Hello,

We are a start-up that clears moss from roofs without scaffolding. We need a quadcopter that sprays moss-killing solution at low pressure, fed through a hose from a pump on the ground. Five roofers are waiting for the first units this season. After that we expect to sell 40 a year.

The hose and pump exist. The hose is 8 mm outside with a 6 mm bore, 50 m long, and weighs 2.6 kg full. A snatch on it can reach 52 N. The pump gives up to 18 bar and has its own strainer and relief valve. At the nozzle we want 3 L/min at 3 bar. The operator sets the spray by hand before take-off, anywhere from level ahead to straight down, and must be able to shut it off in the air.

With the whole hose hanging, peak lift should be at least 1.5 times the total weight. With 30 m out, a flight should last 17 minutes.

It works above gardens and pavements. If the drives or the flight control fail, it must not fall freely, and whatever slows it must work with the main electronics dead.

One person lifts it, so 8 kg at most without the hose. Ready to fly, it must stand within 1.35 x 1.35 m. For the van it must pack, without tools, into 0.5 x 0.7 x 1.1 m. It lands on lawns and gravel; allow twice its weight, set down level. Everything on it gets wet with the solution.

Parts and assembly should cost about €5,000 each, with no more than €2,000 for tooling in all. Our maker is a small machine shop with two fitters. It has no dust extraction for cutting carbon fibre.

Regards

The designer's answer:

## What the hose and the roof ask for

The first mass budget is 6.0 kg without hose, but the pieces add up to an estimated 6.8 kg, so I size with 6.8.

- **Lift:** (6.8 + 2.6) x 9.81 = 92 N with the full hose, or 23 N a rotor.
- **Hose:** 52 N down, about twice its weight.
- **Pressure:** 50 m of height takes 4.9 bar, hose friction about 4 and the nozzle 3. That makes 12 of the pump's 18 bar.
- **Landing:** 2 x 67 N over four skid ends, 33 N each.

## Lift and flight time

| Choice | Option | Result |
|---|---|---|
| Power | 22 V up the hose, 2 mm² copper | 45 A through 0.86 ohm loses 39 V: impossible |
| | High voltage up the hose | a converter aboard, and a shock risk in spray |
| | **Battery aboard** | chosen |
| Propellers | 15 inch | hover power x 20/15 = 1,330 W: 13 minutes |
| | 24 inch, same gap between discs | 1.39 m across: too wide |
| | **20 inch** | 1.19 m across |
| Slowing a fall | Gas-fired parachute | a new cartridge after every trial |
| | **Spring-thrown parachute** | can be tried and cocked again |

With 30 m of hose, hover takes about 1,000 W. The six-cell 16 Ah pack holds 22.2 x 16 = 355 Wh, and 80% of that gives 17 minutes. A second pack would bring the aircraft to 8.7 kg, over the limit.

Each rotor gives 42 N at 5,900 rpm and 0.96 N m, which is the motor's peak. Hover with the full hose needs 0.96 x 23/42 = 0.53 N m, against 0.6 rated. The motors drive directly, each on two 624 bearings.

## Arms that fold, legs that come off

Rigid arms would miss the packed size, so each arm folds down 90 degrees. Thrust then presses the root sleeve against a bridge in the hinge block: 42 N x 352 mm / 28 mm = 530 N at its outer edge. If the arms folded up, the latch would carry that moment 21 mm from the pivot, 700 N on a 5 mm pin. As built, the latch only keeps the spread arm from drooping and the folded one in place.

The arm is a 25 x 1 mm tube. At the sleeve's mouth it sees 42 N x 300 mm / 435 mm³ = 29 MPa. The 12 mm cable hole further out sees about 19 MPa, but its edges raise that, so the arm needs a load test. Carbon would be stiffer, but this shop can't cut it, so I use phenolic laminate. At a modulus of about 7 GPa the arm rises 10 mm at peak thrust, which is the price of that choice.

The skids cross the planes in which the arms fold, so the legs come off first. A thumb screw pinches each strut and a ball-lock pin keeps it in. The skids are 16 x 1 mm tube: 33 N x 195 mm / 166 mm³ = 39 MPa.

## Hub

Two 2 mm plates stand 37 mm apart and hold the hinge blocks between them. The battery lies in an open trough on top, against a screwed stop. The deck with the spray unit hangs below on two rails in rubber bushes.

## From hose to nozzle

A cord to an eye bolt takes the hose's pull, so the rotary coupling doesn't. The coupling is sunk in the box lid and ends 55 mm above the ground, which leaves room for a 45 mm bend in the hose. A normally closed valve, worked by a radio switch, shuts in 1 s. I estimate the surge at 22 bar; the coupling, valve, fittings and feed tube are rated 25 bar or more.

One 6 x 4 mm tube runs from the valve to a stainless spindle. The lance turns on it in an acetal banjo between two O-rings, and a knurled nut clamps it. The nose cap stops it level and straight down.

## Coming down when the drives fail

The parachute's tube stands on the centreline behind the hub, 86 mm clear of the rotor discs. Its spring pushes with 0.88 N/mm x 180 mm = 158 N cocked and 18 N after the 160 mm stroke. A bronze hook holds the piston's hardened stem until a servo lifts the hook's tail.

I estimate that freeing the hook takes 0.15 N m greased and 0.34 dry. The servo gives 0.32 rated and 0.95 peak.

The trigger board has its own battery, accelerometer, barometer and radio. It cuts the motors, then turns the servo. Four lines run to the hinge blocks, so the aircraft hangs level; any two are meant to bear an opening shock that I estimate at 500 N.

## Materials at forty a year

| Pieces | Material | Process | What it asks of the shape |
|---|---|---|---|
| Plates, deck | phenolic laminate | routed | flat, rounded corners |
| Arm tubes, struts, skids, rails, launcher tube | phenolic laminate | sawn, some drilled | straight stock |
| Hinge blocks, sleeves, mount clamps, brackets, hangers | aluminium 6061-T6 | milled | few set-ups |
| Spacers, latch barrels, knobs, tees, spinners | aluminium 6061-T6 | turned | round outside |
| Pivot and latch pins, stem | stainless 420 | turned, hardened | |
| Release hook | phosphor bronze | milled | flat profile |
| Spindle; lance | stainless 316 | turned; threaded tube | |
| Banjo | acetal | milled | |
| Covers, boxes, launcher base, piston | PA12 | nylon powder printing | thin walls, many functions in one |
| Lance housing | ASA | sawn tube, drilled | |
| Skid caps | EPDM | compression moulded | parted at the equator |
| Gaskets, pads | foam | laser cut | flat |
| Circuit boards | FR4 | etched, coated | |

The skid cap needs the only mould. Motors, controllers, propellers, valve, fittings, servo, canopy and flight electronics are bought, which also brings the first units sooner.

## Wires

All four drives draw 136 A at peak. The current passes an anti-spark plug (150 A peak) and a 200 A cut-off switch to the distribution board. From there a pair runs through each arm to a 40 A controller, with slack at the hinge. Rubber grommets line the cable holes in the upper plate, panels and arm tubes. Both boards are coated.

## Assembly and service

1. Fit leg brackets, hangers, spacers and the distribution board to the lower plate.
2. Build each arm with its motor and hinge, and bolt it on.
3. Slip the tail panel over its spacers, close the hub with the upper plate and clip on the other panels.
4. Bolt on the finished launcher, then hang the spray unit.
5. Fit legs, electronics, cover, canopy and battery; propellers go on last.

The nose and side panels pull off to bare the plugs. A hatch in the valve box reaches the feed tube's fitting.

## Against the brief

- **Peak lift 1.5 times weight:** to be tested. It is 168/92 = 1.8 now. If the larger canopy and battery bring the aircraft to 8 kg, the weight with the full hose is (8 + 2.6) x 9.81 = 104 N and the ratio 168/104 = 1.6. Hover would then take 0.96 x 26/42 = 0.59 N m of the 0.6 rated, so the motors' heat must be tested too.
- **17 minutes with 30 m of hose:** missed. The calculation gives 17 minutes, with no margin. The larger canopy that a fall calls for will take it below that, so the battery must grow too before release. Its capacity has to be worked out once the masses of canopy and launcher are known; 8 - 6.8 = 1.2 kg is left for all three and for the thicker skids.
- **3 L/min at 3 bar:** met, with 12 of 18 bar used at 50 m.
- **Spray level to straight down, shut off in the air:** met. The lance turns 90 degrees between its stops, and the valve shuts in 1 s.
- **Hose snatch of 52 N:** to be tested on the printed lid and box.
- **8 kg:** to be weighed. The estimate is 6.8 kg, before canopy, launcher, battery and skids grow.
- **1.35 m square:** met, 1.19 m.
- **Packed size, no tools:** met with the present launcher, 0.35 x 0.61 x 0.95 m with legs off and blades in line with the arms; the larger one must still be checked. The two legs lie flat alongside, in about 0.08 m more.
- **Level landing at twice its weight:** to be tested. The skid sees 39 MPa against roughly 90, but each leg also bends the 2 mm lower plate with 67 N x 90 mm = 6 N m. The same load on one skid gives 78 MPa, and 92 at 8 kg, so a crooked landing may break it: the skids need a thicker wall. The plate's stress round the brackets must be worked out for 8 kg, and the plate thickened if it can't bear that. On lawn and gravel the hose eye has 25 mm of ground clearance, less what the skids sink in, which must be tried.
- **No free fall, main electronics dead:** missed. With 2.8 m² of canopy at a drag coefficient of 0.8, it sinks at √(2 x 67 / (1.225 x 0.8 x 2.8)) = 7 m/s, and at 8 m/s with the hose hanging from it. That is a hard arrival, and it could badly injure someone on the pavement. Before release the canopy must grow, and the launcher with it, and the lines and eye bolts must be checked for its harder opening. To sink at 5 m/s, an aircraft of 8 kg would need 2 x 78 / (1.225 x 0.8 x 25) = 6.4 m², over twice the cloth, and with the full hose hanging from it 2 x 104 / (1.225 x 0.8 x 25) = 8.5 m², three times the cloth, so the launcher's bore, spring and release have to be worked out afresh. The model still has the present, smaller canopy, launcher and battery. Drop tests must show a speed that spares people and how much height the canopy needs to open.
- **Wet with solution:** to be tested. Screws are stainless and aluminium is mostly anodised. Between the ribs of the box lid up to 9 mm of water could stand, below the valve and its switch, so each bay has a 4 mm drain. The hose eye's boss spans its bay, and to the left of it 2 mm can still stand, so that side needs its own drain. The launcher's spring is zinc-plated steel above open vents, and cut phenolic soaks up water: the spring needs a finish that withstands the solution, and the edges a sealing coat.
- **€5,000 and €2,000 tooling:** not costed. Printed nylon, phenolic stock, bought drives and a single small mould serve it, but parts, hours and mould must be priced before release.
- **First units this season, then 40 a year from two fitters:** not shown. The new launcher comes first; its design time, the delivery times and the hours per aircraft have yet to be added up.

Other weak spots: a dry hook needs more than the servo's rated torque, so it must stay greased. The flexible arms may limit how sharply the flight control can be tuned, so their natural frequency must be worked out.

design.py (build123d, millimetres) builds the pieces and their assembly, and ends with product, the parts list, where each made piece names the folder of its shop programs. Its other words: bodies: what moves as one, the first standing still; joins: how the copies of a body hold; joints: a tree, each at 0 in the pose drawn; stops: copies that meet at the end of a range; followers: pushed along until they touch; springs: their two ends; cables: drawn only; order: each copy with the way it comes from, and how far; show: about six seconds of the product at work; slings: cloth or cord fast to two bodies; yearly: how many are made in a year; spec: the ratings, loads, sizes and flows of such a product; drives: what moves each axis; tools: tool points with their payload; balances: it walks, flies, swims or balances. Part 1 of 4:

FILE: design.py
"""Hose-fed roof spraying quadcopter with a parachute launcher. The nose points to +y."""

from functools import cache
from math import atan2, comb, copysign, cos, degrees, hypot, pi, radians, sin, sqrt, tan

from build123d import *


# ---------------------------------------------------------------- sizes
M3_CLEAR, M3_FREE, M4_CLEAR, M5_CLEAR = 3.2, 3.4, 4.3, 5.2
PITCH = {3: 0.5, 4: 0.7, 5: 0.8, 6: 1}
TAP_DEPTH = 7  # M3 in aluminium
LEAD_IN, PLUG_GRIP = 0.5, 0.02
BOND, PRINT_PLAY, CLAMP_PLAY = 0.2, 0.6, 0.1  # play of a bonded seat, of a printed spigot, and of a slit collar before it is drawn shut
G14, G14_PITCH, G14_LENGTH = 13.157, 1.337, 9  # ISO 228 G1/4
G14_SEAL, M5_SEAL = (13.7, 20.6, 2), (5.7, 10, 1)  # bonded seals: bore, outside, thickness
GROMMET_D, DOWEL_D, DOWEL_SLIP = 8, 3, 3.1  # the hole of a 5 x 8 grommet; ISO 2338 pins

# Rotors
ROTOR_R, ARM_Z = 480, 330
ARM_ANGLES = (45, 135, 225, 315)
BLADE_ANGLES = (61, 65, 30, 4)
SPIN = (1, -1, 1, -1)  # 1 turns anticlockwise seen from above
PROP_R, PROP_HUB_D, PROP_HUB_H, PROP_SCREW_R = 254, 22, 8, 6  # 20 x 6.2 inch; 4 mm pilot, two M3 at 12 mm
BLADE = [(6, 16, 6.5, 0), (18, 12, 6, 0), (34, 22, 5, 30), (58, 56, 4.5, 24), (90, 54, 4, 14), (130, 46, 3.5, 10),
         (175, 41, 3, 8), (220, 30, 2.4, 7), (250, 26, 1.8, 6), (PROP_R, 8, 1.2, 6)]  # control points: radius, chord, thickness, angle
MOTOR_D, MOTOR_H, MOTOR_SEAT_Z, MOTOR_PCD, SHAFT_D = 58, 40, 54, 25, 4  # four M3 on a 25 mm circle
MOTOR_BEARING_Z, STATOR_Z, STATOR_H, STATOR_D, TEETH, POLES = (3, 26), 13, 15, 50, 12, 14
AIR_GAP, MAGNET_W, MAGNET_BED, FLUX_RING_T, FLUX_RING_LIP, FLUX_RING_LAP = 0.5, 6.5, 0.1, 1.8, 0.5, 3
SKIRT_Z, GRUB_Z = 7, 44
SPINNER_D, SPINNER_H, SPINNER_SKIRT, SPINNER_TIP_R, SPINNER_FLOOR, SPINNER_FLUTE, PILOT_H = 20, 28, 5, 2, 3, 6.4, 5

# Arms, in a frame with x along the arm and z = 0 on its axis
TUBE_D, TUBE_WALL, ARM_END_R = 25, 1, 520
PIVOT_R, PIVOT_Z, PIVOT_D, FOLD = 128, -10, 4, 90
BLOCK_IN, BLOCK_OUT, BLOCK_W, BLOCK_GAP, BLOCK_LOW, BLOCK_HIGH = -14, 28, 44, 31.8, -17, 20  # x from the pivot, z from the arm's axis
BRIDGE_X, BRIDGE_R, BLOCK_CORNER = 14, 5.5, 2
BLOCK_SCREWS = [(x, y) for x in (-9, 11) for y in (-19, 19)]
BLOCK_WINDOW = (9.5, 3.5, 29, 11)  # x, z, length, height
ANCHOR_X, ANCHOR_D, ANCHOR_L, ANCHOR_RISE, ANCHOR_RING = 21, 4, 6, 9.5, (6.25, 1.75)  # the harness's eye bolt in each bridge
SLEEVE_W, SLEEVE_TAIL, SLEEVE_NECK, SLEEVE_END, SLEEVE_FLATS, SLEEVE_CROWN, SLEEVE_EDGE, SLEEVE_FOOT = 30, -8, 29, 52, 29, 11, 1, 3
SOCKET_DEPTH, WIRE_BORE_D, WIRE_BORE_Z, CROSS_BOLT_X = 40, 18, 3, 40
BUSH_D, BUSH_L, BUSH_FLANGE_D, BUSH_FLANGE = 5.5, 6, 9.5, 0.75
PIVOT_PLAY, CLIP_AT, CLIP_GROOVE_D, CLIP_GROOVE, PIN_END = 0.03, BLOCK_W / 2 + 0.1, 3.2, 0.65, 1.5  # DIN 6799 3.2
LATCH_X, LATCH_TRAVEL, LATCH_D, LATCH_DEPTH, LATCH_PLAY, NOSE_PLAY = 21, 5, 5, 4, 0.1, 0.2
LATCH_SEATS = [(LATCH_X, PIVOT_Z), (0, PIVOT_Z + LATCH_X)]  # x and z in the sleeve, for the spread and the folded arm
BARREL_D, BARREL_THREAD, BARREL_IN, BARREL_L, BARREL_BORE, BARREL_WALL, BARREL_HOLE = 13, 10, 6, 16, 6, 2, 3.2
LATCH_COLLAR, LATCH_STEM, KNOB_D, KNOB_L, KNOB_THREAD = 2, 3, 12, 11, 6
LATCH_SPRING = dict(wire=0.5, outer=5.5, active_coils=6, free_length=16, fitted_length=BARREL_L - BARREL_WALL - LATCH_COLLAR)
ARM_START_R = PIVOT_R + SLEEVE_END - SOCKET_DEPTH
ARM_L = ARM_END_R - ARM_START_R
GROMMET_R, GROMMET_HOLE = 361, 12
ARM_DRAIN_RS, ARM_DRAIN_D = (GROMMET_R, 505), 3  # in the tube's underside
CLAMP_W, CLAMP_H, CLAMP_T, CLAMP_D, CLAMP_EAR, CLAMP_BOLT_Y, CLAMP_SPAN, CLAMP_FILLET = 38, 16, 7, 29, 7, 16, 72, 3.5
MOTOR_PLATE_T, MOTOR_PLATE_D, MOTOR_PLATE_W, MOTOR_PLATE_L, MOTOR_PLATE_HOLE = 3, 58, 41, 82, 12
MOUNT_DOWEL_X, MOUNT_DOWEL_L = -CLAMP_SPAN / 2, 8  # through plate, inboard clamp and tube: it sets the motor's radius and thrust axis
MOTOR_Z = CLAMP_H + MOTOR_PLATE_T
ESC_R, ESC, ESC_Z, TIE_SPAN = 404, (62, 26, 9), 14.5, 36

# Hub
PLATE_T, PLATE_CORNER = 2, 4
LOWER_Z, UPPER_Z = ARM_Z + BLOCK_LOW - PLATE_T, ARM_Z + BLOCK_HIGH  # undersides
FLOOR_Z, TOP_Z, HUB_GAP = LOWER_Z + PLATE_T, UPPER_Z + PLATE_T, BLOCK_HIGH - BLOCK_LOW
HUB_X, HUB_Y, LOBE_R, LOBE_W = 123, 113, 157, 50
FOLD_SLOT_W, FOLD_SLOT_R, FOLD_SLOT_CORNER = 31.4, PIVOT_R - SLEEVE_W / 2 - PIVOT_Z, 2
APRON_Y, TONGUE_W, TONGUE_Y = 150, 82, -234
SPACER_D, SPACER_OUT, SPACER_ALONG = 6, 98, 40
PANEL_L, PANEL_WALL, PANEL_OUT, PANEL_PORT_Z, NOSE_PORT_X, SHELF_T = 122, 1.4, 4, 10, 7, 5
PANEL_CLIP_H, PANEL_CLIP_MOUTH, PANEL_PLAY = 6, 5, 0.4
COVER_X, COVER_BACK, COVER_FRONT, COVER_EAVES, COVER_RIDGE, COVER_RIDGE_X = 122, -108, 50, 42, 65, 60
COVER_NOTCH, COVER_PORT = (93, -93), (-15, -90)  # room for the rear eye bolts; the mast's cable
COVER_WALL, RIM_W, RIM_T, GASKET_T, GASKET_SET, GASKET_LAP, COVER_FOOT = 1.2, 4, 1.6, 3, 2, 0.8, 2
BATTERY, BATTERY_Y, PAD_T, PAD = (76, 195, 65), 28, 2, 20
BATTERY_BACK, BATTERY_FRONT = BATTERY_Y - BATTERY[1] / 2, BATTERY_Y + BATTERY[1] / 2
TROUGH_X, TROUGH_BACK, ARCH_FRONT, ARCH_Z, ARCH_T = 44, -74, -28, PAD_T + 72, 2  # takes a pack 86 wide and 70 high
BATTERY_PAD = (84, 170)
STRAP_W, STRAP_T, STRAP_YS, STRAP_SLOT = 16, 1.2, (BATTERY_Y - 44, BATTERY_Y + 44), (4, 19)
CHOCK, CHOCK_WALL, CHOCK_FOOT, CHOCK_Y, CHOCK_SCREW = (60, 16, 10), 4, 3, BATTERY_FRONT + 1, (18, 8)  # the pack's front stop
XT90_AT, XT90_HOLE, XT90_SCREW_X = (100, 137), (22, 11), 16
FC_AT, FC, RECEIVER_AT, RECEIVER = (-73, 0), (44, 70, 16), (-10, -91), (36, 20, 8)
MAST_AT, MAST_D, MAST_H, GNSS_D, GNSS_H = (-15, -48), 4, 118, 54, 15
MAST_PAD, MAST_FOOT, MAST_SCREW_X = 6, (32, 12, 2), 10
MAST_Z = TOP_Z + ARCH_Z + ARCH_T + MAST_PAD
WIRE_PORTS, WIRE_PORT_D = [(-60, -52), (80, 22)], 12
HUB_WINDOWS, HUB_WINDOW = [(0, -30), (0, 28), (0, 86)], (40, 46)
DRAINS, DRAIN_D = [(0, -80), (-66, 0), (66, 0)], 4
MONITOR_AT, MONITOR = (-10, BATTERY_Y), (26, 36, 10)
STOP_AT, WHIP_AT, WHIP_L = (80, 24), (-84, 14), 26  # on the cover's front wall and left wall
BOARD_T, PDB_HALF, PDB_CORNER, PDB_POST, PDB_SCREW = 1.6, 48, 10, 5, 20
XT60_PIN_R, XT60_PITCH, XT60_HOLE, XT60, BUS_HOLE = 40, 7.2, 2.7, (8, 15.6, 8.2), 4.4
SIGNAL_AT, BUS_AT, OUTLET_AT = (42, -15), (6.5, 48), (47, 0)  # connectors: in an arm's frame; the rest in the hub's
LINK_AT, RESCUE_LINK_AT, TRIGGER_LINK_AT = (-48, 0), (-33, 0), (0, -53)
PDB_Z = FLOOR_Z + PDB_POST
LOOM_D, LOOM_Z, LOOM_GRIP_X = 5, FLOOR_Z + PANEL_PORT_Z, 78  # the spray unit's supply
CUTOFF_Y, CUTOFF = 80, (44, 26, 13)

# Legs, in a frame with its origin on the skid's axis and z along the strut
SKID_X, SKID_D, SKID_SPAN, BALL_D, BALL_SOCKET, SPLAY = 173, 16, 420, 30, 5, 17
SKID_Z, SKID_L = BALL_D / 2, SKID_SPAN + 2 * BALL_SOCKET
TEE_D, TEE_TOP, TEE_END, TEE_NOSE, STRUT_START, TEE_BOLT_Z, TEE_SPOT, TEE_SPOT_D = 29, 50, -12, 9, 12, 34, 14, 7
LEG_L = (LOWER_Z - SKID_Z) / cos(radians(SPLAY))
LEG_TOP_X = SKID_X - LEG_L * sin(radians(SPLAY))
BRACKET_L, BRACKET_SEAT, BRACKET_HEAD, BRACKET_D, BRACKET_HEAD_SIZE, BRACKET_HEAD_R, BRACKET_BORE = 46, 11, 15, 30, (38, 36), 4, 22
BRACKET_SCREWS = [(x, y) for x in (-12, 14) for y in (-14, 14)]
EAR_W, EAR_Y, EAR_R, PINCH_Y, PINCH_Z, PINCH_D = 12, 24.5, 4.5, 20.5, 8, 4
LEG_PIN_D, LEG_PIN_HOLE, LEG_PIN_Z, LEG_PIN_L = 5, 5.1, 23, 36  # a ball-lock pin clocks the strut and keeps it in; from the socket's mouth
SLIT_W, SLIT_SAW_D, SLIT_SAW_Y, SLIT_RUN = 1.5, 40, 31, 15  # the slit runs out on the saw's radius
STRUT_L = round(LEG_L - BRACKET_SEAT - STRUT_START, 1)

# Rails and deck
RAIL_X, RAIL_Z, RAIL_D, RAIL_L = 77.5, 250, 10, 260  # 10 mm rails at 155 mm centres
HANGER_Y, HANGER_T, HANGER_W, HANGER_HOLE, HANGER_SCREW_X, HANGER_WINDOW = 58, 6, 21, 14, 7, (30, 36, 12)
HANGER_H, BUSH_LIP = LOWER_Z - RAIL_Z, 1.5
RAIL_CLAMP_T, RAIL_CLAMP_D, RAIL_CLAMP_SCREW, RAIL_CLAMP_TOP = 10, 16, 10, 5
RAIL_CLAMP_Y = HANGER_Y + HANGER_T / 2 + BUSH_LIP + RAIL_CLAMP_T / 2
DECK_Z, DECK_X, DECK_Y, DECK_CORNER, DECK_TAIL, DECK_TAIL_W = 236, 83, 130, 12, -150, 46
DECK_TOP = DECK_Z + PLATE_T
DECK_SLOTS, DECK_SLOT = [(x, y) for x in (-46, 46) for y in (-108, -86, -46, -24, -2, 20, 42, 86, 108)], (42, 12)
HOLDER, HOLDER_Y, HOLDER_SCREW_X, HOLDER_PLUG_Z = (34, 16, 46), -140, 11, 22

# Spray unit
LANCE_Z, HOUSING_D, HOUSING_WALL, HOUSING_BACK, HOUSING_FRONT, CAP_L, CAP_SPIGOT = 207, 50, 1.5, -140, 245, 10, 9
HOUSING_BORE = HOUSING_D - 2 * HOUSING_WALL
BAND_YS, BOX_BAND_YS, BAND_W, BAND_D, BAND_SCREW_X, BAND_EAR_X, BAND_EAR_H = (-115, -50), (15, 80), 24, 55, 16, -32, 5
BAND_FOOT, BAND_RIB = DECK_Z - LANCE_Z, 10
BOX_Z, BOX_X, BOX_BACK, BOX_FRONT, BOX_H, BOX_WALL = 58, 46, -65, 68, 38, 1.4
TOWER_X, TOWER_BACK, TOWER_FRONT, TOWER_H, TOWER_CHIN, TOWER_ROOF = 34, -5, 93, 120, (12, 52), 2.5
LID_T, LID_RIB = 2, 9
LID_SCREWS = [(x, y) for x in (-41, 41) for y in (-60, 0, 62)]
LID_DRAINS = [(0, -57), (22, -15), (0, 14), (22, 45), (-24, 63), (0, 63), (24, 63), (-40, -30), (-40, 30), (40, -30), (40, 30)]  # one in each bay between the ribs
HATCH, HATCH_AT, HATCH_SCREWS, HATCH_T = (38, 44), (12, 84), (30, 36), 1.6
SPRAY_SWITCH_AT, SPRAY_SWITCH, BOX_PORT, BOX_WHIP = (8, -35), (36, 26, 12), (-24, -35), (-46, 22)
HOSE_Y, HOSE_D, EYE_Y = 45, 8, -15
HOSE_BEND, HOSE_BIGHT, HOSE_KNOT = 45, 95, (-98, -9)  # the slack between the coupling and the cord's knot
SWIVEL_HEX, COUPLING_D, COUPLING_L, VALVE_L, VALVE_W, VALVE_SCREW_X = 8, 14, 21, 44, 24, 8
COUPLING_END = BOX_Z - LID_T - 1  # sunk in the lid, so that the hose has room to turn above the ground
SWIVEL_Z = COUPLING_END + COUPLING_L
VALVE_Z = SWIVEL_Z + SWIVEL_HEX + G14_SEAL[2]
FITTING_Z, FITTING_L, FITTING_GRIP, NOSE_FITTING_D = VALVE_Z + VALVE_L + G14_SEAL[2], 18, 14, 11.5  # push-in fittings
POST_T, POST_W, POST_RIB = 3, 28, 6  # the valve's post on the lid
FEED_D, FEED_BORE, FEED_BEND, FEED_HOLE, FEED_X = 6, 4, 35, 11, -15
RING_GROOVE_D, RING_GROOVE = 8.4, 1.4  # O-ring 8 x 1 in a 10 mm bore
PIPE_D, LANCE_BORE = 8, 4  # M8 x 1 ends, wound with PTFE tape
PIPE_IN, PORT_IN, TAP_ON = 16, 6, 1.5  # a thread's length in plastic and in steel, and the thread beyond it
AIM_Y, AIM = HOUSING_FRONT + CAP_L + 11, 90
SPINDLE_D, SPINDLE_HEAD_D, SPINDLE_HEAD_L, SPINDLE_FLAT, SPINDLE_BORE, SPINDLE_THREAD_L = 10, 19, 19, 7.5, 4.2, 13
SPINDLE_PLAY, SPINDLE_RING_X, SPINDLE_WAIST_D, SPINDLE_WAIST, SPINDLE_PORT_D = 0.05, 4.3, 7, 4, 3
BANJO_W, BANJO_D, BANJO_L, AIM_WASHER, WAVE_WASHER = 14, 18, 27, 1.2, 0.5
NOSE_EYE_D, NOSE_EYE_END, NOSE_WEB, NOSE_SCREW_Y, NOSE_PILOT = 24, -23, 4, -4.5, 2.3
LANCE_L, TIP_L = 75, 32
TIP_ON = 17  # the tip is screwed home on the lance's end; its fan is set by turning the lance under the lock nut
LANCE_THREADS = (PIPE_IN + 6, TIP_ON + 2)  # at the rear end and the front end

# Parachute launcher, with z = 0 on the upper plate
CHUTE_Y, CHUTE_D, CHUTE_WALL, CHUTE_FLOOR, CHUTE_TOP, CHUTE_SCREW = -157, 90, 1, 30, 255, 30  # four M4 on a 60 mm square
CHUTE_BORE = CHUTE_D - 2 * CHUTE_WALL
DOME_H, DOME_WALL, DOME_SPIGOT, DOME_PLAY = 50, 1.2, 6.5, 1
DOME_GROOVE_D, DOME_GROOVE, DOME_GRIP_Z, DOME_NOTCH = 84, 4, -3, (6, 6.5)  # the notch lets the bridle out, and is open to the rim
DOME_GRIP, DOME_GRIP_WRAP = (2.8, 3), 345  # foam, squeezed 29%: the cap leaves at about 20 N
PISTON_Z, PISTON_CROWN, PISTON_LIP, PISTON_WALL, PISTON_PLAY, STROKE, OVERTRAVEL = 85, 2.5, 7, 1.2, 1, 160, 1
PISTON_BOSS_D, PISTON_WELL_D, PISTON_FLOOR, PISTON_GUIDE, PISTON_RIBS = 16, 13, 7, 20, 6  # the cocking rod stands in the well
SPIGOT_H, SEAT_H, FUNNEL_D, FUNNEL_ZS = 12, 8, 24, (30, 39)
VENT_R, VENT_W, VENTS = 35, 12, [(-22, 44), (62, 6), (112, 6), (158, 44)]  # first angle and sweep; air follows the piston through these
CHUTE_SPRING = dict(wire=3.2, outer=54, active_coils=9, free_length=235, fitted_length=PISTON_Z - CHUTE_FLOOR)  # 160 N cocked
TETHER_R, TETHER_D, TETHER_BOSS, TETHER_FOLDS, KNOT = 35, 2.5, 7.5, 5, (6, 4.5)  # two cords catch the piston, so the bore is smooth
STEM_D, STEM_NECK_D, STEM_NECK_R, STEM_TIP_D, STEM_HEAD, STEM_NECK, STEM_COLLAR, STEM_THREAD_L = 12, 4.5, 1, 4, 5.5, 7.5, 5, 15
HOOK_AT, HOOK_ARM, HOOK_T, HOOK_HUB, HOOK_TURN, HOOK_PIN_L = (5, 6.5), 13, 4, 3.5, 19, 20  # x and z of its pivot
HOOK_TIP, HOOK_THROAT, HOOK_BACK, HOOK_TAIL, HOOK_NOSE, HOOK_FILLET, HOOK_SPRING_X = 3.3, 8, 12.5, -24, 5, 1.8, -10.5
SHOULDER_Z = HOOK_AT[1] + HOOK_ARM
COLUMN_D, SLOT_BOX, RIB_LOW = 18, (-15, 20, 4.3), 15  # round the stem; from x to x and half width round the hook
SAFETY_D, SAFETY_AT, SAFETY_ENDS = 3, (4.9, SHOULDER_Z + 1.8), (-7.5, 44)  # y and z; from x to x
HORN_AT, HORN_R, HORN_REST, HORN_TURN, ROLLER_D = (-13, 9), 7, 45, 75, 3  # x and z of the servo's shaft
SERVO, SERVO_X, SERVO_Y, SERVO_LUG, SERVO_LUG_Y, SERVO_SPAN = (30, 35, 10), HORN_AT[0] + 10, -12, 2, -24, 38
SERVO_POST_D, SERVO_REST = 6, (7, -43)  # a third post bears on the servo's rear, so that the roller's load can't tip it about its two screws
SPLINE_D, SPLINE_L, SPLINE_TEETH, HORN_FLOOR = 5, 3.5, 25, 1.5
CASE_X, CASE_FRONT, CASE_BACK, CASE_LOW, CASE_HIGH, CASE_WALL, CASE_GUSSET = 26, -47, -75, 32, 100, 1.6, 3
CASE_SCREWS = [(x, z) for x in (-22, 22) for z in (CASE_LOW + 4, CASE_HIGH - 4)]
CASE_GASKET_T, CASE_GASKET_SET, CASE_GASKET_W, LID_FOOT_D = 2, 1.4, 3, 4.2
TRIGGER, TRIGGER_Z, TRIGGER_POST, TRIGGER_SCREW_X, CELL, TOGGLE_AT = (45, 36), 74, 8, 19, (36, 16, 12), (-57, 51)
BUZZER_AT, LAMP_AT, SOUND_D, LAMP_D, AERIAL_Y, AERIAL_HOLE = (0, 12), (-14, 14), 6, 3, -51, 4  # on the trigger board
HOOD_X, HOOD_SCREWS = 19, [(-14, -68), (14, -68)]
SHACKLE_AT, SHACKLE_L, SHACKLE_MOUTH, BRIDLE_ANGLE = (47, -CHUTE_SCREW, 8), 15, 3.2, -25
LABEL_Z, LABEL_H, LABEL_T, LABEL_WRAP = 114, 106, 0.2, 358

MIN, MID, MAX = Align.MIN, Align.CENTER, Align.MAX
UP, DOWN = (MID, MID, MIN), (MID, MID, MAX)
CUT = Mode.SUBTRACT


# ---------------------------------------------------------------- helpers
def facing(at, way):
    """A place whose z points the given way."""
    return Location(Plane(at, z_dir=way))


def turned_by(point, angle):
    x, y = point
    return (x * cos(radians(angle)) - y * sin(radians(angle)), x * sin(radians(angle)) + y * cos(radians(angle)))


def half_section(points):
    """The sketch of a turned piece from (radius, z) points."""
    with BuildSketch(Plane.XZ) as section:
        with BuildLine():
            Polyline(*points, close=True)
        make_face()
    return section.sketch


def rod(at, way, d, length, mode=Mode.ADD):
    with Locations(facing(at, way)):
        Cylinder(d / 2, length, align=UP, mode=mode)


def block(x0, x1, y0, y1, z0, z1, mode=Mode.ADD):
    with Locations((min(x0, x1), min(y0, y1), min(z0, z1))):
        Box(abs(x1 - x0), abs(y1 - y0), abs(z1 - z0), align=(MIN, MIN, MIN), mode=mode)


def drilled(at, way, d, depth):
    """A blind hole that ends in the point of a 140 degree drill."""
    rod(at, way, d, depth, CUT)
    with Locations(facing(Vector(at) + Vector(way).normalized() * depth, way)):
        Cone(d / 2, 0, d / 2 * tan(radians(20)), align=UP, mode=CUT)


def tapped(at, way, d, depth, pitch=None):
    """A blind thread, drilled three pitches deeper."""
    pitch = pitch or PITCH[d]
    drilled(at, way, d - pitch, depth + 3 * pitch)
    rod(at, way, d, depth, CUT)


def lead_in(at, way, d, size=LEAD_IN):
    with Locations(facing(at, way)):
        Cone(d / 2 + size, d / 2, size, align=UP, mode=CUT)


def insert_seat(at, way, d=3, length=4):
    rod(at, way, d + 1, length, CUT)
    rod(at, way, d + 0.2, length + 2.5, CUT)


def hexagon(across, z0, z1, mode=Mode.ADD):
    with BuildSketch(Plane.XY.offset(z0)) as section:
        RegularPolygon(across / 2, 6, major_radius=False)
    extrude(section.sketch, z1 - z0, mode=mode)


def round_tube(d, wall, length):
    Cylinder(d / 2, length, align=UP)
    Cylinder(d / 2 - wall, length, align=UP, mode=CUT)


def thread(male, d, pitch, start, end):
    return {"male": male, "d": d, "pitch": pitch, "from": list(start), "to": list(end)}


# ---------------------------------------------------------------- hole patterns of the hub, in its own frame
HINGE_HOLES = [turned_by((PIVOT_R + x, y), a) for a in ARM_ANGLES for x, y in BLOCK_SCREWS]
SIDES = (0, 90, 180, 270)  # nose, left, tail, right
SPACER_HOLES = [turned_by((x, SPACER_OUT), a) for a in SIDES for x in (-SPACER_ALONG, SPACER_ALONG)]
COVER_HOLES = SPACER_HOLES[2:4] + SPACER_HOLES[6:8]
LEG_HOLES = [turned_by((LEG_TOP_X + x, y), a) for a in (0, 180) for x, y in BRACKET_SCREWS]
HANGERS = [(x, y) for x in (RAIL_X, -RAIL_X) for y in (HANGER_Y, -HANGER_Y)]
HANGER_HOLES = [(x + dx, y) for x, y in HANGERS for dx in (-HANGER_SCREW_X, HANGER_SCREW_X)]
PDB_HOLES = [turned_by((PDB_SCREW, 0), a) for a in ARM_ANGLES]
CHUTE_HOLES = [(x, CHUTE_Y + y) for x in (-CHUTE_SCREW, CHUTE_SCREW) for y in (-CHUTE_SCREW, CHUTE_SCREW)]
SERVO_HOLES = [(SERVO_X + side * SERVO_SPAN / 2, SERVO_LUG_Y) for side in (-1, 1)]
ANCHORS = [turned_by((PIVOT_R + ANCHOR_X, 0), a) for a in ARM_ANGLES]
CHOCK_HOLES = [(side * CHOCK_SCREW[0], CHOCK_Y + CHOCK_SCREW[1]) for side in (-1, 1)]
MAST_HOLES = [(MAST_AT[0] + side * MAST_SCREW_X, MAST_AT[1]) for side in (-1, 1)]
HOOD_HOLES = [(x, CHUTE_Y + y) for x, y in HOOD_SCREWS]
XT90_HOLES = [(XT90_AT[0] + x, XT90_AT[1]) for x in (-XT90_SCREW_X, XT90_SCREW_X)]
STRAP_SLOTS = [(side * (BATTERY[0] + STRAP_T) / 2, y) for side in (-1, 1) for y in STRAP_YS]
TRIGGER_HOLES = [(-TRIGGER_SCREW_X, 0), (TRIGGER_SCREW_X, 0)]
TRIGGER_PORT = (0, CHUTE_Y - 65.5)
RAIL_CLAMP_HOLES = [(side * (RAIL_X - RAIL_CLAMP_SCREW), y) for side in (1, -1) for y in (RAIL_CLAMP_Y, -RAIL_CLAMP_Y)]
BAND_HOLES = [(x, y) for y in BAND_YS + BOX_BAND_YS for x in (-BAND_SCREW_X, BAND_SCREW_X)]
HOLDER_HOLES = [(x, HOLDER_Y) for x in (-HOLDER_SCREW_X, HOLDER_SCREW_X)]
MOTOR_HOLES = [turned_by((MOTOR_PCD / 2, 0), a) for a in ARM_ANGLES]
CLAMP_HOLES = [(x, y) for x in (-CLAMP_SPAN / 2, CLAMP_SPAN / 2) for y in (-CLAMP_BOLT_Y, CLAMP_BOLT_Y)]


# ---------------------------------------------------------------- hub
def hub_outline():
    """A rectangle with a lobe under each hinge block."""
    near, far = turned_by((LOBE_R, -LOBE_W / 2), 45), turned_by((LOBE_R, LOBE_W / 2), 45)
    quarter = [(HUB_X, near[1] - near[0] + HUB_X), near, far, (far[0] - far[1] + HUB_Y, HUB_Y)]
    right = [(x, -y) for x, y in quarter[::-1]] + quarter
    return right + [(-x, y) for x, y in right[::-1]]


@cache
def make_lower_plate():
    with BuildPart() as plate:
        with BuildSketch() as outline:
            Polygon(*hub_outline(), align=None)
            fillet(outline.vertices(), PLATE_CORNER)
            with PolarLocations(FOLD_SLOT_R, 4, ARM_ANGLES[0]):  # the slot's end stops the folded arm
                RectangleRounded(LOBE_W, FOLD_SLOT_W, FOLD_SLOT_CORNER, align=(MIN, MID), mode=CUT)
            with Locations(*HINGE_HOLES, *SPACER_HOLES, *LEG_HOLES, *HANGER_HOLES, *PDB_HOLES):
                Circle(M3_CLEAR / 2, mode=CUT)
            with Locations(*DRAINS):
                Circle(DRAIN_D / 2, mode=CUT)
        extrude(amount=PLATE_T)
    return plate.part


@cache
def make_upper_plate():
    """The hub's outline with a tongue for the launcher and an apron for the battery."""
    side = hub_outline()[:6]
    right = [(TONGUE_W / 2, TONGUE_Y), (TONGUE_W / 2, -HUB_Y), *side, (side[-1][0], APRON_Y)]
    with BuildPart() as plate:
        with BuildSketch() as outline:
            Polygon(*right, *[(-x, y) for x, y in right[::-1]], align=None)
            fillet(outline.vertices(), PLATE_CORNER)
            with Locations(*HINGE_HOLES, *SPACER_HOLES, *HOOD_HOLES, *XT90_HOLES, *CHOCK_HOLES):
                Circle(M3_CLEAR / 2, mode=CUT)
            with Locations(*CHUTE_HOLES, *ANCHORS):
                Circle(M4_CLEAR / 2, mode=CUT)
            with Locations(*WIRE_PORTS, TRIGGER_PORT):
                Circle(WIRE_PORT_D / 2, mode=CUT)
            with Locations(*STRAP_SLOTS):
                SlotOverall(STRAP_SLOT[1], STRAP_SLOT[0], rotation=90, mode=CUT)
            with Locations(XT90_AT):
                RectangleRounded(*XT90_HOLE, 2, mode=CUT)
            with Locations(*HUB_WINDOWS):
                RectangleRounded(*HUB_WINDOW, 6, mode=CUT)
        extrude(amount=PLATE_T)
    return plate.part


@cache
def make_hub_spacer():
    with BuildPart() as spacer:
        Cylinder(SPACER_D / 2, HUB_GAP, align=UP)
        chamfer(spacer.edges().filter_by(GeomType.CIRCLE), 0.3)
        tapped((0, 0, 0), (0, 0, 1), 3, TAP_DEPTH)
        tapped((0, 0, HUB_GAP), (0, 0, -1), 3, TAP_DEPTH)
    return spacer.part


def panel_wall(height, *ports):
    """A wall with a grommet's hole for each cable; y points outward."""
    block(-PANEL_L / 2, PANEL_L / 2, PANEL_OUT, PANEL_OUT + PANEL_WALL, 0, height)
    for x in ports:
        rod((x, PANEL_OUT, PANEL_PORT_Z), (0, 1, 0), GROMMET_D, PANEL_WALL, CUT)


def clipped_panel(*ports):
    """It clips onto two hub spacers, and pulls off along its cables to bare the plugs and the cut-off switch."""
    with BuildPart() as panel:
        panel_wall(HUB_GAP - PANEL_PLAY, *ports)
        for x in (-SPACER_ALONG, SPACER_ALONG):
            for z in (0, HUB_GAP - PANEL_PLAY - PANEL_CLIP_H):
                rod((x, 0, z), (0, 0, 1), SPACER_D + 2.7, PANEL_CLIP_H)
                block(x - 2, x + 2, 0, PANEL_OUT, z, z + PANEL_CLIP_H)
            rod((x, 0, 0), (0, 0, 1), SPACER_D + 0.2, HUB_GAP, CUT)
            block(x - PANEL_CLIP_MOUTH / 2, x + PANEL_CLIP_MOUTH / 2, -SPACER_D, 0, 0, HUB_GAP, CUT)
    return panel.part


@cache
def make_side_panel():
    return clipped_panel()


@cache
def make_loom_panel():
    return clipped_panel(0)


@cache
def make_nose_panel():
    return clipped_panel(-NOSE_PORT_X, NOSE_PORT_X)


@cache
def make_tail_panel():
    """Its sleeves drop over two hub spacers, and its gussets carry the launcher."""
    root, near, far = PANEL_OUT + PANEL_WALL, -CHUTE_Y - CHUTE_SCREW - SPACER_OUT, -CHUTE_Y + CHUTE_SCREW - SPACER_OUT
    with BuildPart() as panel:
        panel_wall(HUB_GAP, 0)
        for side in (-1, 1):
            rod((side * SPACER_ALONG, 0, 0), (0, 0, 1), SPACER_D + 3, HUB_GAP)
            block(side * (CHUTE_SCREW - 7), side * SPACER_ALONG, 1, root, 0, HUB_GAP)
            rod((side * SPACER_ALONG, 0, 0), (0, 0, 1), SPACER_D + 0.5, HUB_GAP, CUT)
            with BuildSketch(Plane.YZ.offset(side * (CHUTE_SCREW - 6))):
                Polygon((root, 1), (far + 6, HUB_GAP - SHELF_T - 2), (far + 6, HUB_GAP), (root, HUB_GAP), align=None)
            extrude(amount=1, both=True)
            block(side * (CHUTE_SCREW - 6), side * (CHUTE_SCREW + 5), root, far + 6, HUB_GAP - 2, HUB_GAP)
            for y in (near, far):
                rod((side * CHUTE_SCREW, y, HUB_GAP), (0, 0, -1), 11, SHELF_T)
                rod((side * CHUTE_SCREW, y, HUB_GAP), (0, 0, -1), M4_CLEAR + 0.2, SHELF_T, CUT)
    return panel.part


def cover_plan(inset, trough=True):
    """The cover seen from above, with the battery's trough open to the nose."""
    x, back, front, notch_x, notch_y = COVER_X - inset, COVER_BACK + inset, COVER_FRONT - inset, COVER_NOTCH[0] - inset, COVER_NOTCH[1] + inset
    right = [(notch_x, back), (notch_x, notch_y), (x, notch_y), (x, front)] + trough * [(TROUGH_X + inset, front), (TROUGH_X + inset, TROUGH_BACK - inset)]
    with BuildSketch() as plan:
        Polygon(*right, *[(-u, v) for u, v in right[::-1]], align=None)
    return plan.sketch


def cover_room(inset, trough):
    with BuildPart() as room:
        with BuildSketch(Plane.XZ) as gable:
            right = [(COVER_X - inset, GASKET_SET), (COVER_X - inset, COVER_EAVES - inset * 0.7), (COVER_RIDGE_X, COVER_RIDGE - inset)]
            Polygon(*right, *[(-x, z) for x, z in right[::-1]], align=None)
            fillet(gable.vertices().filter_by_position(Axis.Y, COVER_EAVES / 2, COVER_RIDGE + 1), 8 - inset)
        extrude(amount=-COVER_BACK, both=True)
        extrude(cover_plan(inset, trough), COVER_RIDGE, mode=Mode.INTERSECT)
    return room.part


@cache
def make_splash_cover():
    """An arch over the trough's rear keeps the pack down there, and carries the mast."""
    with BuildPart() as cover:
        add(cover_room(0, False))
        add(cover_room(COVER_WALL, True), mode=CUT)
        block(-TROUGH_X - ARCH_T, TROUGH_X + ARCH_T, TROUGH_BACK - ARCH_T, ARCH_FRONT, COVER_RIDGE - COVER_WALL, ARCH_Z + ARCH_T)
        fillet(cover.edges().filter_by(Axis.Y).group_by(Axis.Z)[-1], ARCH_T)
        block(-TROUGH_X, TROUGH_X, TROUGH_BACK, COVER_FRONT, 0, ARCH_Z, CUT)
        block(MAST_AT[0] - 1.5, MAST_AT[0] + 1.5, TROUGH_BACK - ARCH_T, MAST_AT[1], ARCH_Z + ARCH_T, MAST_Z - TOP_Z)
        with BuildSketch(Plane.XY.offset(MAST_Z - TOP_Z)):
            with Locations(MAST_AT):
                SlotOverall(*MAST_FOOT[:2])
        extrude(amount=-MAST_PAD)
        for x, y in MAST_HOLES:
            insert_seat((x, y, MAST_Z - TOP_Z), (0, 0, -1))
        rod((*COVER_PORT, COVER_RIDGE), (0, 0, -1), GROMMET_D, COVER_WALL, CUT)
        with BuildSketch(Plane.XY.offset(GASKET_SET)):
            add(cover_plan(COVER_WALL / 2))
            add(cover_plan(RIM_W), mode=CUT)
        extrude(amount=RIM_T)
        for x, y in COVER_HOLES:  # screw wells; their feet limit the gasket's squeeze
            rod((x, y, 0), (0, 0, 1), 9, COVER_EAVES + (COVER_X - abs(x)) * (COVER_RIDGE - COVER_EAVES) / (COVER_X - COVER_RIDGE_X) + 1.7)
            rod((x, y, COVER_FOOT), (0, 0, 1), 6.6, COVER_RIDGE, CUT)
            rod((x, y, 0), (0, 0, 1), M3_FREE, COVER_FOOT, CUT)
        rod((STOP_AT[0], COVER_FRONT, STOP_AT[1]), (0, -1, 0), 14, 3)
        rod((STOP_AT[0], COVER_FRONT, STOP_AT[1]), (0, -1, 0), 6.3, 3, CUT)
        rod((-COVER_X, *WHIP_AT), (1, 0, 0), 6.3, COVER_WALL, CUT)
    return cover.part


@cache
def make_cover_gasket():
    with BuildPart() as gasket:
        with BuildSketch():
            add(cover_plan(-GASKET_LAP))
            add(cover_plan(RIM_W + GASKET_LAP), mode=CUT)
        extrude(amount=GASKET_T)
    return gasket.part


@cache
def make_foam_pad():
    with BuildPart() as pad:
        with BuildSketch():
            RectangleRounded(PAD, PAD, 2)
        extrude(amount=PAD_T)
    return pad.part


@cache
def make_battery_pad():
    """It closes the plate's windows, and the slots round the straps."""
    with BuildPart() as pad:
        with BuildSketch():
            RectangleRounded(*BATTERY_PAD, 6)
            with Locations(*[(x, y - BATTERY_Y) for x, y in STRAP_SLOTS]):
                Rectangle(STRAP_T + 0.4, STRAP_W + 0.4, mode=CUT)
            with Locations(*[(x, y - BATTERY_Y) for x, y in SPACER_HOLES[:2]]):
                Rectangle(7, 7, mode=CUT)
        extrude(amount=PAD_T)
    return pad.part


@cache
def make_battery_stop():
    """The pack is slid under the arch with its nose lifted, and drops behind this wall."""
    width, depth, height = CHOCK
    with BuildPart() as stop:
        with BuildSketch(Plane.YZ):
            Polygon((0, 0), (depth, 0), (depth, CHOCK_FOOT), (CHOCK_WALL, height), (1, height), (0, height - 1), align=None)
        extrude(amount=width / 2, both=True)
        for side in (-1, 1):
            block(side * 2, side * (width / 2 - 3), CHOCK_WALL, depth, CHOCK_FOOT, height, CUT)
            rod((side * CHOCK_SCREW[0], CHOCK_SCREW[1], 0), (0, 0, 1), M3_FREE, CHOCK_FOOT, CUT)
    return stop.part


@cache
def make_distribution_board():
    """Its four edges face the four arms."""
    with BuildPart() as board:
        with BuildSketch() as outline:
            Rectangle(2 * PDB_HALF, 2 * PDB_HALF, rotation=ARM_ANGLES[0])
            chamfer(outline.vertices(), PDB_CORNER)
            with Locations(*PDB_HOLES):
                Circle(M3_CLEAR / 2, mode=CUT)
            with Locations(BUS_AT, (-BUS_AT[0], BUS_AT[1])):
                Circle(BUS_HOLE / 2, mode=CUT)
            with Locations(*[turned_by((XT60_PIN_R, y), a) for a in ARM_ANGLES for y in (-XT60_PITCH / 2, XT60_PITCH / 2)]):
                Circle(XT60_HOLE / 2, mode=CUT)
        extrude(amount=BOARD_T)
    return board.part


# ---------------------------------------------------------------- arm folds
@cache
def make_hinge_block():
    with BuildPart() as hinge:
        block(BLOCK_IN, BLOCK_OUT, -BLOCK_W / 2, BLOCK_W / 2, BLOCK_LOW, BLOCK_HIGH)
        fillet(hinge.edges().filter_by(Axis.Z), BLOCK_CORNER)
        block(BLOCK_IN, BLOCK_OUT, -BLOCK_GAP / 2, BLOCK_GAP / 2, BLOCK_LOW, SLEEVE_W / 2, CUT)
        with BuildSketch():  # what is left is the bridge that takes the thrust
            with Locations((BRIDGE_X, 0)):
                RectangleRounded(BLOCK_W, BLOCK_GAP, BRIDGE_R, align=(MAX, MID))
        extrude(amount=BLOCK_HIGH, mode=CUT)
        with BuildSketch(Plane.XZ):
            with Locations(BLOCK_WINDOW[:2]):
                SlotOverall(*BLOCK_WINDOW[2:])
            with Locations((0, PIVOT_Z)):
                Circle(PIVOT_D / 2)
        extrude(amount=BLOCK_W / 2, both=True, mode=CUT)
        rod((LATCH_X, 0, PIVOT_Z), (0, 1, 0), BARREL_THREAD, BLOCK_W / 2, CUT)
        lead_in((0, BLOCK_W / 2, PIVOT_Z), (0, -1, 0), PIVOT_D, 0.3)
        rod((ANCHOR_X, 0, 0), (0, 0, 1), ANCHOR_D, BLOCK_HIGH, CUT)
        for x, y in BLOCK_SCREWS:
            tapped((x, y, BLOCK_LOW), (0, 0, 1), 3, TAP_DEPTH)
            tapped((x, y, BLOCK_HIGH), (0, 0, -1), 3, TAP_DEPTH)
    return hinge.part


def sleeve_sections():
    """The root sleeve across its axis (y, z): between the cheeks, and round the tube."""
    with BuildSketch() as root:
        Rectangle(SLEEVE_W, SLEEVE_W)
        fillet(root.vertices().group_by(Axis.Y)[0], SLEEVE_FOOT)
        fillet(root.vertices().group_by(Axis.Y)[-1].sort_by(Axis.X)[0], SLEEVE_CROWN)
        fillet(root.vertices().group_by(Axis.Y)[-1].sort_by(Axis.X)[-1], SLEEVE_EDGE)  # the latch's side stays flat for its second seat
    with BuildSketch() as neck:
        Circle(SLEEVE_W / 2 - 0.1)
        Rectangle(SLEEVE_FLATS, SLEEVE_W, mode=Mode.INTERSECT)
    return root.sketch, neck.sketch


@cache
def make_root_sleeve():
    root, neck = sleeve_sections()
    with BuildPart() as sleeve:
        extrude(Plane.YZ.offset(SLEEVE_TAIL) * root, SLEEVE_NECK - SLEEVE_TAIL)
        extrude(Plane.YZ.offset(SLEEVE_NECK) * neck, SLEEVE_END - SLEEVE_NECK)
        rod((SLEEVE_END, 0, 0), (-1, 0, 0), TUBE_D + BOND, SOCKET_DEPTH, CUT)
        lead_in((SLEEVE_END, 0, 0), (-1, 0, 0), TUBE_D + BOND)
        rod((SLEEVE_TAIL, 0, WIRE_BORE_Z), (1, 0, 0), WIRE_BORE_D, SLEEVE_END - SLEEVE_TAIL, CUT)
        lead_in((SLEEVE_TAIL, 0, WIRE_BORE_Z), (1, 0, 0), WIRE_BORE_D)
        rod((0, -SLEEVE_W / 2, PIVOT_Z), (0, 1, 0), BUSH_D, SLEEVE_W, CUT)
        rod((CROSS_BOLT_X, -SLEEVE_W / 2, 0), (0, 1, 0), M3_CLEAR, SLEEVE_W, CUT)
        for x, z in LATCH_SEATS:
            rod((x, SLEEVE_W / 2, z), (0, -1, 0), LATCH_D, LATCH_DEPTH, CUT)
            lead_in((x, SLEEVE_W / 2, z), (0, -1, 0), LATCH_D, 0.3)
    return sleeve.part


PIN_R, PIN_HALF = (PIVOT_D - PIVOT_PLAY) / 2, CLIP_AT + CLIP_GROOVE + PIN_END


@cache
def make_pivot_pin():
    end = [(PIN_R, CLIP_AT), (CLIP_GROOVE_D / 2, CLIP_AT), (CLIP_GROOVE_D / 2, PIN_HALF - PIN_END), (PIN_R, PIN_HALF - PIN_END),
           (PIN_R, PIN_HALF - 0.3), (PIN_R - 0.3, PIN_HALF), (0, PIN_HALF)]
    with BuildPart() as pin:
        revolve(half_section([(r, -z) for r, z in end[::-1]] + end), Axis.Z)
    return pin.part


# The latch's barrel and pin have z = 0 on the outside of the cheek, the knob on its own seat.
BARREL_OUTSIDE = [(BARREL_THREAD / 2 - 0.7, -BARREL_IN), (BARREL_THREAD / 2, 0.7 - BARREL_IN), (BARREL_THREAD / 2, -1.5), (BARREL_THREAD / 2 - 0.7, -1.5),
                  (BARREL_THREAD / 2 - 0.7, 0), (BARREL_D / 2, 0), (BARREL_D / 2, BARREL_L - LEAD_IN), (BARREL_D / 2 - LEAD_IN, BARREL_L)]
LATCH_TIP, LATCH_SHOULDER = (SLEEVE_W - BLOCK_W) / 2 - LATCH_DEPTH + 0.5, BARREL_L - BARREL_WALL - LATCH_TRAVEL
LATCH_NOSE = [((LATCH_D - NOSE_PLAY) / 2 - LEAD_IN, LATCH_TIP), ((LATCH_D - NOSE_PLAY) / 2, LATCH_TIP + LEAD_IN),
              ((LATCH_D - NOSE_PLAY) / 2, -BARREL_IN), ((BARREL_BORE - LATCH_PLAY) / 2, -BARREL_IN), ((BARREL_BORE - LATCH_PLAY) / 2, LATCH_COLLAR)]
LATCH_TAIL = [(2, LATCH_COLLAR), (2, LATCH_SHOULDER), (LATCH_STEM / 2, LATCH_SHOULDER), (LATCH_STEM / 2, BARREL_L + KNOB_THREAD - 1.4),
              (LATCH_STEM / 2 - 0.4, BARREL_L + KNOB_THREAD - 1)]
KNOB_OUTSIDE = [(4, 0), (4, 3), (KNOB_D / 2, 5), (KNOB_D / 2, KNOB_L - 1), (KNOB_D / 2 - 1, KNOB_L)]


@cache
def make_latch_barrel():
    with BuildPart() as barrel:
        revolve(half_section([(0, -BARREL_IN), *BARREL_OUTSIDE, (0, BARREL_L)]), Axis.Z)
        rod((0, 0, -BARREL_IN), (0, 0, 1), BARREL_BORE, BARREL_IN + BARREL_L - BARREL_WALL, CUT)
        rod((0, 0, 0), (0, 0, 1), BARREL_HOLE, BARREL_L, CUT)
    return barrel.part


@cache
def make_latch_pin():
    with BuildPart() as pin:
        revolve(half_section([(0, LATCH_TIP), *LATCH_NOSE, *LATCH_TAIL, (0, LATCH_TAIL[-1][1])]), Axis.Z)
    return pin.part


@cache
def make_latch_knob():
    with BuildPart() as knob:
        revolve(half_section([(0, 0), *KNOB_OUTSIDE, (0, KNOB_L)]), Axis.Z)
        tapped((0, 0, 0), (0, 0, 1), LATCH_STEM, KNOB_THREAD)
    return knob.part


def coil(spring):
    """The room that a fitted coil spring takes."""
    with BuildPart() as tube:
        round_tube(spring["outer"], spring["wire"], spring["fitted_length"])
    return tube.part


@cache
def make_latch_spring():
    return coil(LATCH_SPRING)


# ---------------------------------------------------------------- arms
ARM_BOLT_AT, ARM_GROMMET_AT, ARM_DOWEL_AT = PIVOT_R + CROSS_BOLT_X - ARM_START_R, GROMMET_R - ARM_START_R, ROTOR_R + MOUNT_DOWEL_X - ARM_START_R
ARM_DRAINS_AT = [r - ARM_START_R for r in ARM_DRAIN_RS]


@cache
def make_arm_tube():
    with BuildPart() as tube:
        rod((0, 0, 0), (1, 0, 0), TUBE_D, ARM_L)
        rod((0, 0, 0), (1, 0, 0), TUBE_D - 2 * TUBE_WALL, ARM_L, CUT)
        rod((ARM_BOLT_AT, -TUBE_D / 2, 0), (0, 1, 0), M3_CLEAR, TUBE_D, CUT)
        rod((ARM_GROMMET_AT, 0, 0), (0, 0, 1), GROMMET_HOLE, TUBE_D, CUT)
        rod((ARM_DOWEL_AT, 0, 0), (0, 0, 1), DOWEL_SLIP, TUBE_D, CUT)
        for x in ARM_DRAINS_AT:
            rod((x, 0, 0), (0, 0, -1), ARM_DRAIN_D, TUBE_D, CUT)
    return tube.part


def clamp_outline():
    with BuildSketch() as outline:
        with Locations((0, -CLAMP_EAR)):
            RectangleRounded(CLAMP_W, CLAMP_H + CLAMP_EAR, 1, align=(MID, MIN))
        Circle(CLAMP_D / 2)
        fillet([v for v in outline.vertices() if abs(hypot(v.X, v.Y) - CLAMP_D / 2) < 0.01], CLAMP_FILLET)
    return outline.sketch


@cache
def make_mount_clamp():
    """A slit collar round z. One plate screw ends in the solid side; the other crosses the slit and squeezes the tube."""
    with BuildPart() as clamp:
        extrude(clamp_outline(), CLAMP_T / 2, both=True)
        Cylinder((TUBE_D + CLAMP_PLAY) / 2, CLAMP_T, mode=CUT)
        for side in (-1, 1):
            lead_in((0, 0, side * CLAMP_T / 2), (0, 0, -side), TUBE_D + CLAMP_PLAY)
        rod((0, 0, 0), (0, 1, 0), DOWEL_D, CLAMP_H, CUT)
        block(0, CLAMP_W, -SLIT_W / 2, SLIT_W / 2, -CLAMP_T, CLAMP_T, CUT)
        tapped((-CLAMP_BOLT_Y, CLAMP_H, 0), (0, -1, 0), 3, TAP_DEPTH + 1)
        rod((CLAMP_BOLT_Y, 0, 0), (0, 1, 0), M3_FREE, CLAMP_H, CUT)
        rod((CLAMP_BOLT_Y, 0, 0), (0, -1, 0), 3, CLAMP_D, CUT)
    return clamp.part


@cache
def make_motor_plate():
    with BuildPart() as plate:
        with BuildSketch() as outline:
            Rectangle(MOTOR_PLATE_L, MOTOR_PLATE_W)
            Circle(MOTOR_PLATE_D / 2)
            fillet([v for v in outline.vertices() if abs(v.Y) > 1], PLATE_CORNER)
            Circle(MOTOR_PLATE_HOLE / 2, mode=CUT)
            with Locations(*MOTOR_HOLES, *CLAMP_HOLES, (MOUNT_DOWEL_X, 0)):
                Circle(M3_CLEAR / 2, mode=CUT)
        extrude(amount=MOTOR_PLATE_T)
    return plate.part


@cache
def make_controller_saddle():
    length, width, _ = ESC
    with BuildPart() as saddle:
        block(-length / 2 - 1.4, length / 2 + 1.4, -width / 2, width / 2, ESC_Z - 1.2, ESC_Z + 2)
        block(-length / 2 - 0.2, length / 2 + 0.2, -width, width, ESC_Z, ESC_Z + 2, CUT)
        for x in (-TIE_SPAN / 2, TIE_SPAN / 2):
            block(x - 4, x + 4, -width / 2 + 2, width / 2 - 2, 7, ESC_Z - 1.2)
        rod((-length, 0, 0), (1, 0, 0), TUBE_D, 2 * length, CUT)
    return saddle.part


def spinner_profile():
    """Radius of the ogive, and the point where it meets the tip's ball."""
    rise, side = SPINNER_H - SPINNER_SKIRT - SPINNER_TIP_R, SPINNER_D / 2 - SPINNER_TIP_R
    radius = SPINNER_TIP_R + (rise**2 + side**2) / (2 * side)
    share = radius / (radius - SPINNER_TIP_R)
    return radius, ((SPINNER_D / 2 - radius) * (1 - share), SPINNER_SKIRT + rise * share)

def spinner_flutes():
    with BuildSketch(Plane.XY.offset(SPINNER_FLOOR)) as flutes:  # room for the screw heads
        with Locations((-PROP_SCREW_R - SPINNER_D / 4, 0), (PROP_SCREW_R + SPINNER_D / 4, 0)):
            SlotCenterToCenter(SPINNER_D / 2, SPINNER_FLUTE)
    return flutes.sketch


@cache
def make_spinner():
    radius, blend = spinner_profile()
    with BuildPart() as spinner:
        with BuildSketch(Plane.XZ):
            with BuildLine():
                Polyline((0, SPINNER_H), (0, 0), (SPINNER_D / 2, 0), (SPINNER_D / 2, SPINNER_SKIRT))
                RadiusArc((SPINNER_D / 2, SPINNER_SKIRT), blend, -radius)
                RadiusArc(blend, (0, SPINNER_H), -SPINNER_TIP_R)
            make_face()
        revolve(axis=Axis.Z)
        drilled((0, 0, 0), (0, 0, 1), SHAFT_D + 0.1, PILOT_H)
        extrude(spinner_flutes(), SPINNER_H, mode=CUT)
        for x in (-PROP_SCREW_R, PROP_SCREW_R):
            rod((x, 0, 0), (0, 0, 1), M3_CLEAR, SPINNER_FLOOR, CUT)
    return spinner.part


# ---------------------------------------------------------------- bought drives
MOTOR_LEAD = (-26, 2.5)  # x and z where the three phase wires leave


@cache
def make_motor_base():
    low, high = MOTOR_BEARING_Z
    with BuildPart() as base:
        revolve(half_section([(6.5, 0), (23, 0), (23, 2), (16, 6), (10, 7), (10, STATOR_Z), (8.5, STATOR_Z), (8.5, high + 5), (6.5, high + 5),
                              (6.5, high), (5.5, high), (5.5, low + 5), (6.5, low + 5)]), Axis.Z)
        block(MOTOR_LEAD[0], -14, -6.5, 6.5, 0, 5)
        for x, y in MOTOR_HOLES:
            rod((x, y, 0), (0, 0, 1), 3, 5.8, CUT)
        for angle in (0, 90, 270):
            rod((*turned_by((18, 0), angle), 0), (0, 0, 1), 6, 7, CUT)
    return base.part


@cache
def make_motor_stator():
    with BuildPart() as stator:
        with BuildSketch(Plane.XY.offset(STATOR_Z)):
            Circle(STATOR_D / 2)
            Circle(STATOR_D / 2 - 1.5, mode=CUT)
            with PolarLocations(STATOR_D / 2, TEETH, 180 / TEETH):
                Rectangle(6, 2, mode=CUT)
            with PolarLocations(17.5, TEETH):
                Rectangle(13, 3.6)
            Circle(12.5)
            Circle(8.5, mode=CUT)
        extrude(amount=STATOR_H)
    return stator.part


@cache
def make_motor_winding():
    with BuildPart() as winding:
        with BuildSketch(Plane.YZ.offset(14.5)) as turns:
            with Locations((0, STATOR_Z + STATOR_H / 2)):
                RectangleRounded(7.2, STATOR_H + 5, 2.5)
                Rectangle(3.6, STATOR_H, mode=CUT)
        one = extrude(amount=8.5)
        with PolarLocations(0, TEETH - 1, 360 / TEETH, 360 - 360 / TEETH):
            add(one)
        with Locations((0, 0, STATOR_Z - 4)):  # the ring of end connections
            round_tube(39, 2.5, 2)
    return winding.part


@cache
def make_motor_bell():
    seat, rim, bearing, foot = PROP_HUB_D / 2, MOTOR_D / 2, MOTOR_BEARING_Z[1] + 5, STATOR_Z + STATOR_H
    spigot = [(rim - 1.5, foot), (rim - FLUX_RING_LIP, foot), (rim - FLUX_RING_LIP, foot + FLUX_RING_LAP), (rim, foot + FLUX_RING_LAP)]
    with BuildPart() as bell:
        revolve(half_section([(SHAFT_D / 2, bearing), (3.3, bearing), (3.3, 33), (rim - 1.5, 33), *spigot, (rim, MOTOR_H - 5),
                              (rim - 4, MOTOR_H - 1), (seat, MOTOR_H), (seat - 3, MOTOR_H + 2), (seat - 3, MOTOR_H + 6), (seat, MOTOR_H + 8), (seat, MOTOR_SEAT_Z),
                              (SHAFT_D / 2, MOTOR_SEAT_Z)]), Axis.Z)
        with BuildSketch(Plane.XY.offset(33)):  # cooling windows between six spokes
            Circle(rim - 5)
            Circle(seat + 1.5, mode=CUT)
            with PolarLocations(rim / 2, 6):
                Rectangle(rim, 5, mode=CUT)
        extrude(amount=MOTOR_H, mode=CUT)
        for x in (-PROP_SCREW_R, PROP_SCREW_R):
            rod((x, 0, MOTOR_SEAT_Z), (0, 0, -1), 3, 6.5, CUT)
        rod((0, 0, GRUB_Z), (0, 1, 0), 3, seat, CUT)
    return bell.part


@cache
def make_motor_flux_ring():
    """The bell's steel skirt, bonded on its spigot: it closes the field behind the magnets."""
    rim, top = MOTOR_D / 2, STATOR_Z + STATOR_H
    lip, bore = rim - FLUX_RING_LIP, rim - FLUX_RING_T
    with BuildPart() as ring:
        revolve(half_section([(lip, SKIRT_Z), (rim, SKIRT_Z), (rim, top + FLUX_RING_LAP), (lip, top + FLUX_RING_LAP), (lip, top), (bore, top), (bore, STATOR_Z), (lip, STATOR_Z)]), Axis.Z)
    return ring.part


@cache
def make_motor_magnets():
    bore = MOTOR_D / 2 - FLUX_RING_T
    with BuildPart() as magnets:
        with BuildSketch(Plane.XY.offset(STATOR_Z)):
            with PolarLocations(STATOR_D / 2, POLES, 180 / POLES):
                Rectangle(6, MAGNET_W)
            Circle(bore - MAGNET_BED, mode=Mode.INTERSECT)
            Circle(STATOR_D / 2 + AIR_GAP, mode=CUT)
        extrude(amount=STATOR_H)
        with BuildPart(), Locations((0, 0, STATOR_Z)):  # their bed of adhesive
            round_tube(2 * bore, MAGNET_BED, STATOR_H)
    return magnets.part


@cache
def make_motor_shaft():
    """With its retaining clip and grub screw."""
    with BuildPart() as shaft:
        rod((0, 0, 1), (0, 0, 1), SHAFT_D, MOTOR_SEAT_Z + PROP_HUB_H + PILOT_H - 2)
        rod((0, 0, MOTOR_BEARING_Z[0]), (0, 0, -1), 6.8, 0.6)
        rod((0, 0, GRUB_Z), (0, 1, 0), 3, 7)
    return shaft.part


@cache
def make_bearing_ring(inner):
    with BuildPart() as ring:
        round_tube(*((6.9, 1.45) if inner else (13, 3)), 5)
    return ring.part


@cache
def make_propeller(hand):
    """The blade along +x leads with the edge that faces the way it turns."""
    with BuildPart() as propeller:
        sections, last = [], len(BLADE) - 1
        for s in (k / 15 for k in range(16)):
            r, chord, thick, angle = (sum(comb(last, k) * s**k * (1 - s) ** (last - k) * v for k, v in enumerate(column)) for column in zip(*BLADE))
            aerofoil = 1 - (1 - s) ** 4  # the root is an ellipse
            outline = [(chord * (cos(t) / 2 - 0.1 * aerofoil), thick / 2 * sin(t) * (1 + 0.4 * aerofoil * cos(t)) + 0.04 * aerofoil * chord * sin(t) ** 2)
                       for t in (k * pi / 6 for k in range(12))]
            points = [(r, hand * y, PROP_HUB_H / 2 + z) for y, z in (turned_by(p, angle) for p in outline)]
            sections.append(Face(Wire([Edge.make_spline(points, periodic=True, parameters=list(range(13)))])))
        blade = loft(sections)
        add(blade, rotation=(0, 0, 180))
        Cylinder(PROP_HUB_D / 2, PROP_HUB_H, align=UP)
        rod((0, 0, 0), (0, 0, 1), SHAFT_D + 0.05, PROP_HUB_H, CUT)
        for x in (-PROP_SCREW_R, PROP_SCREW_R):
            rod((x, 0, 0), (0, 0, 1), M3_CLEAR, PROP_HUB_H, CUT)
    return propeller.part
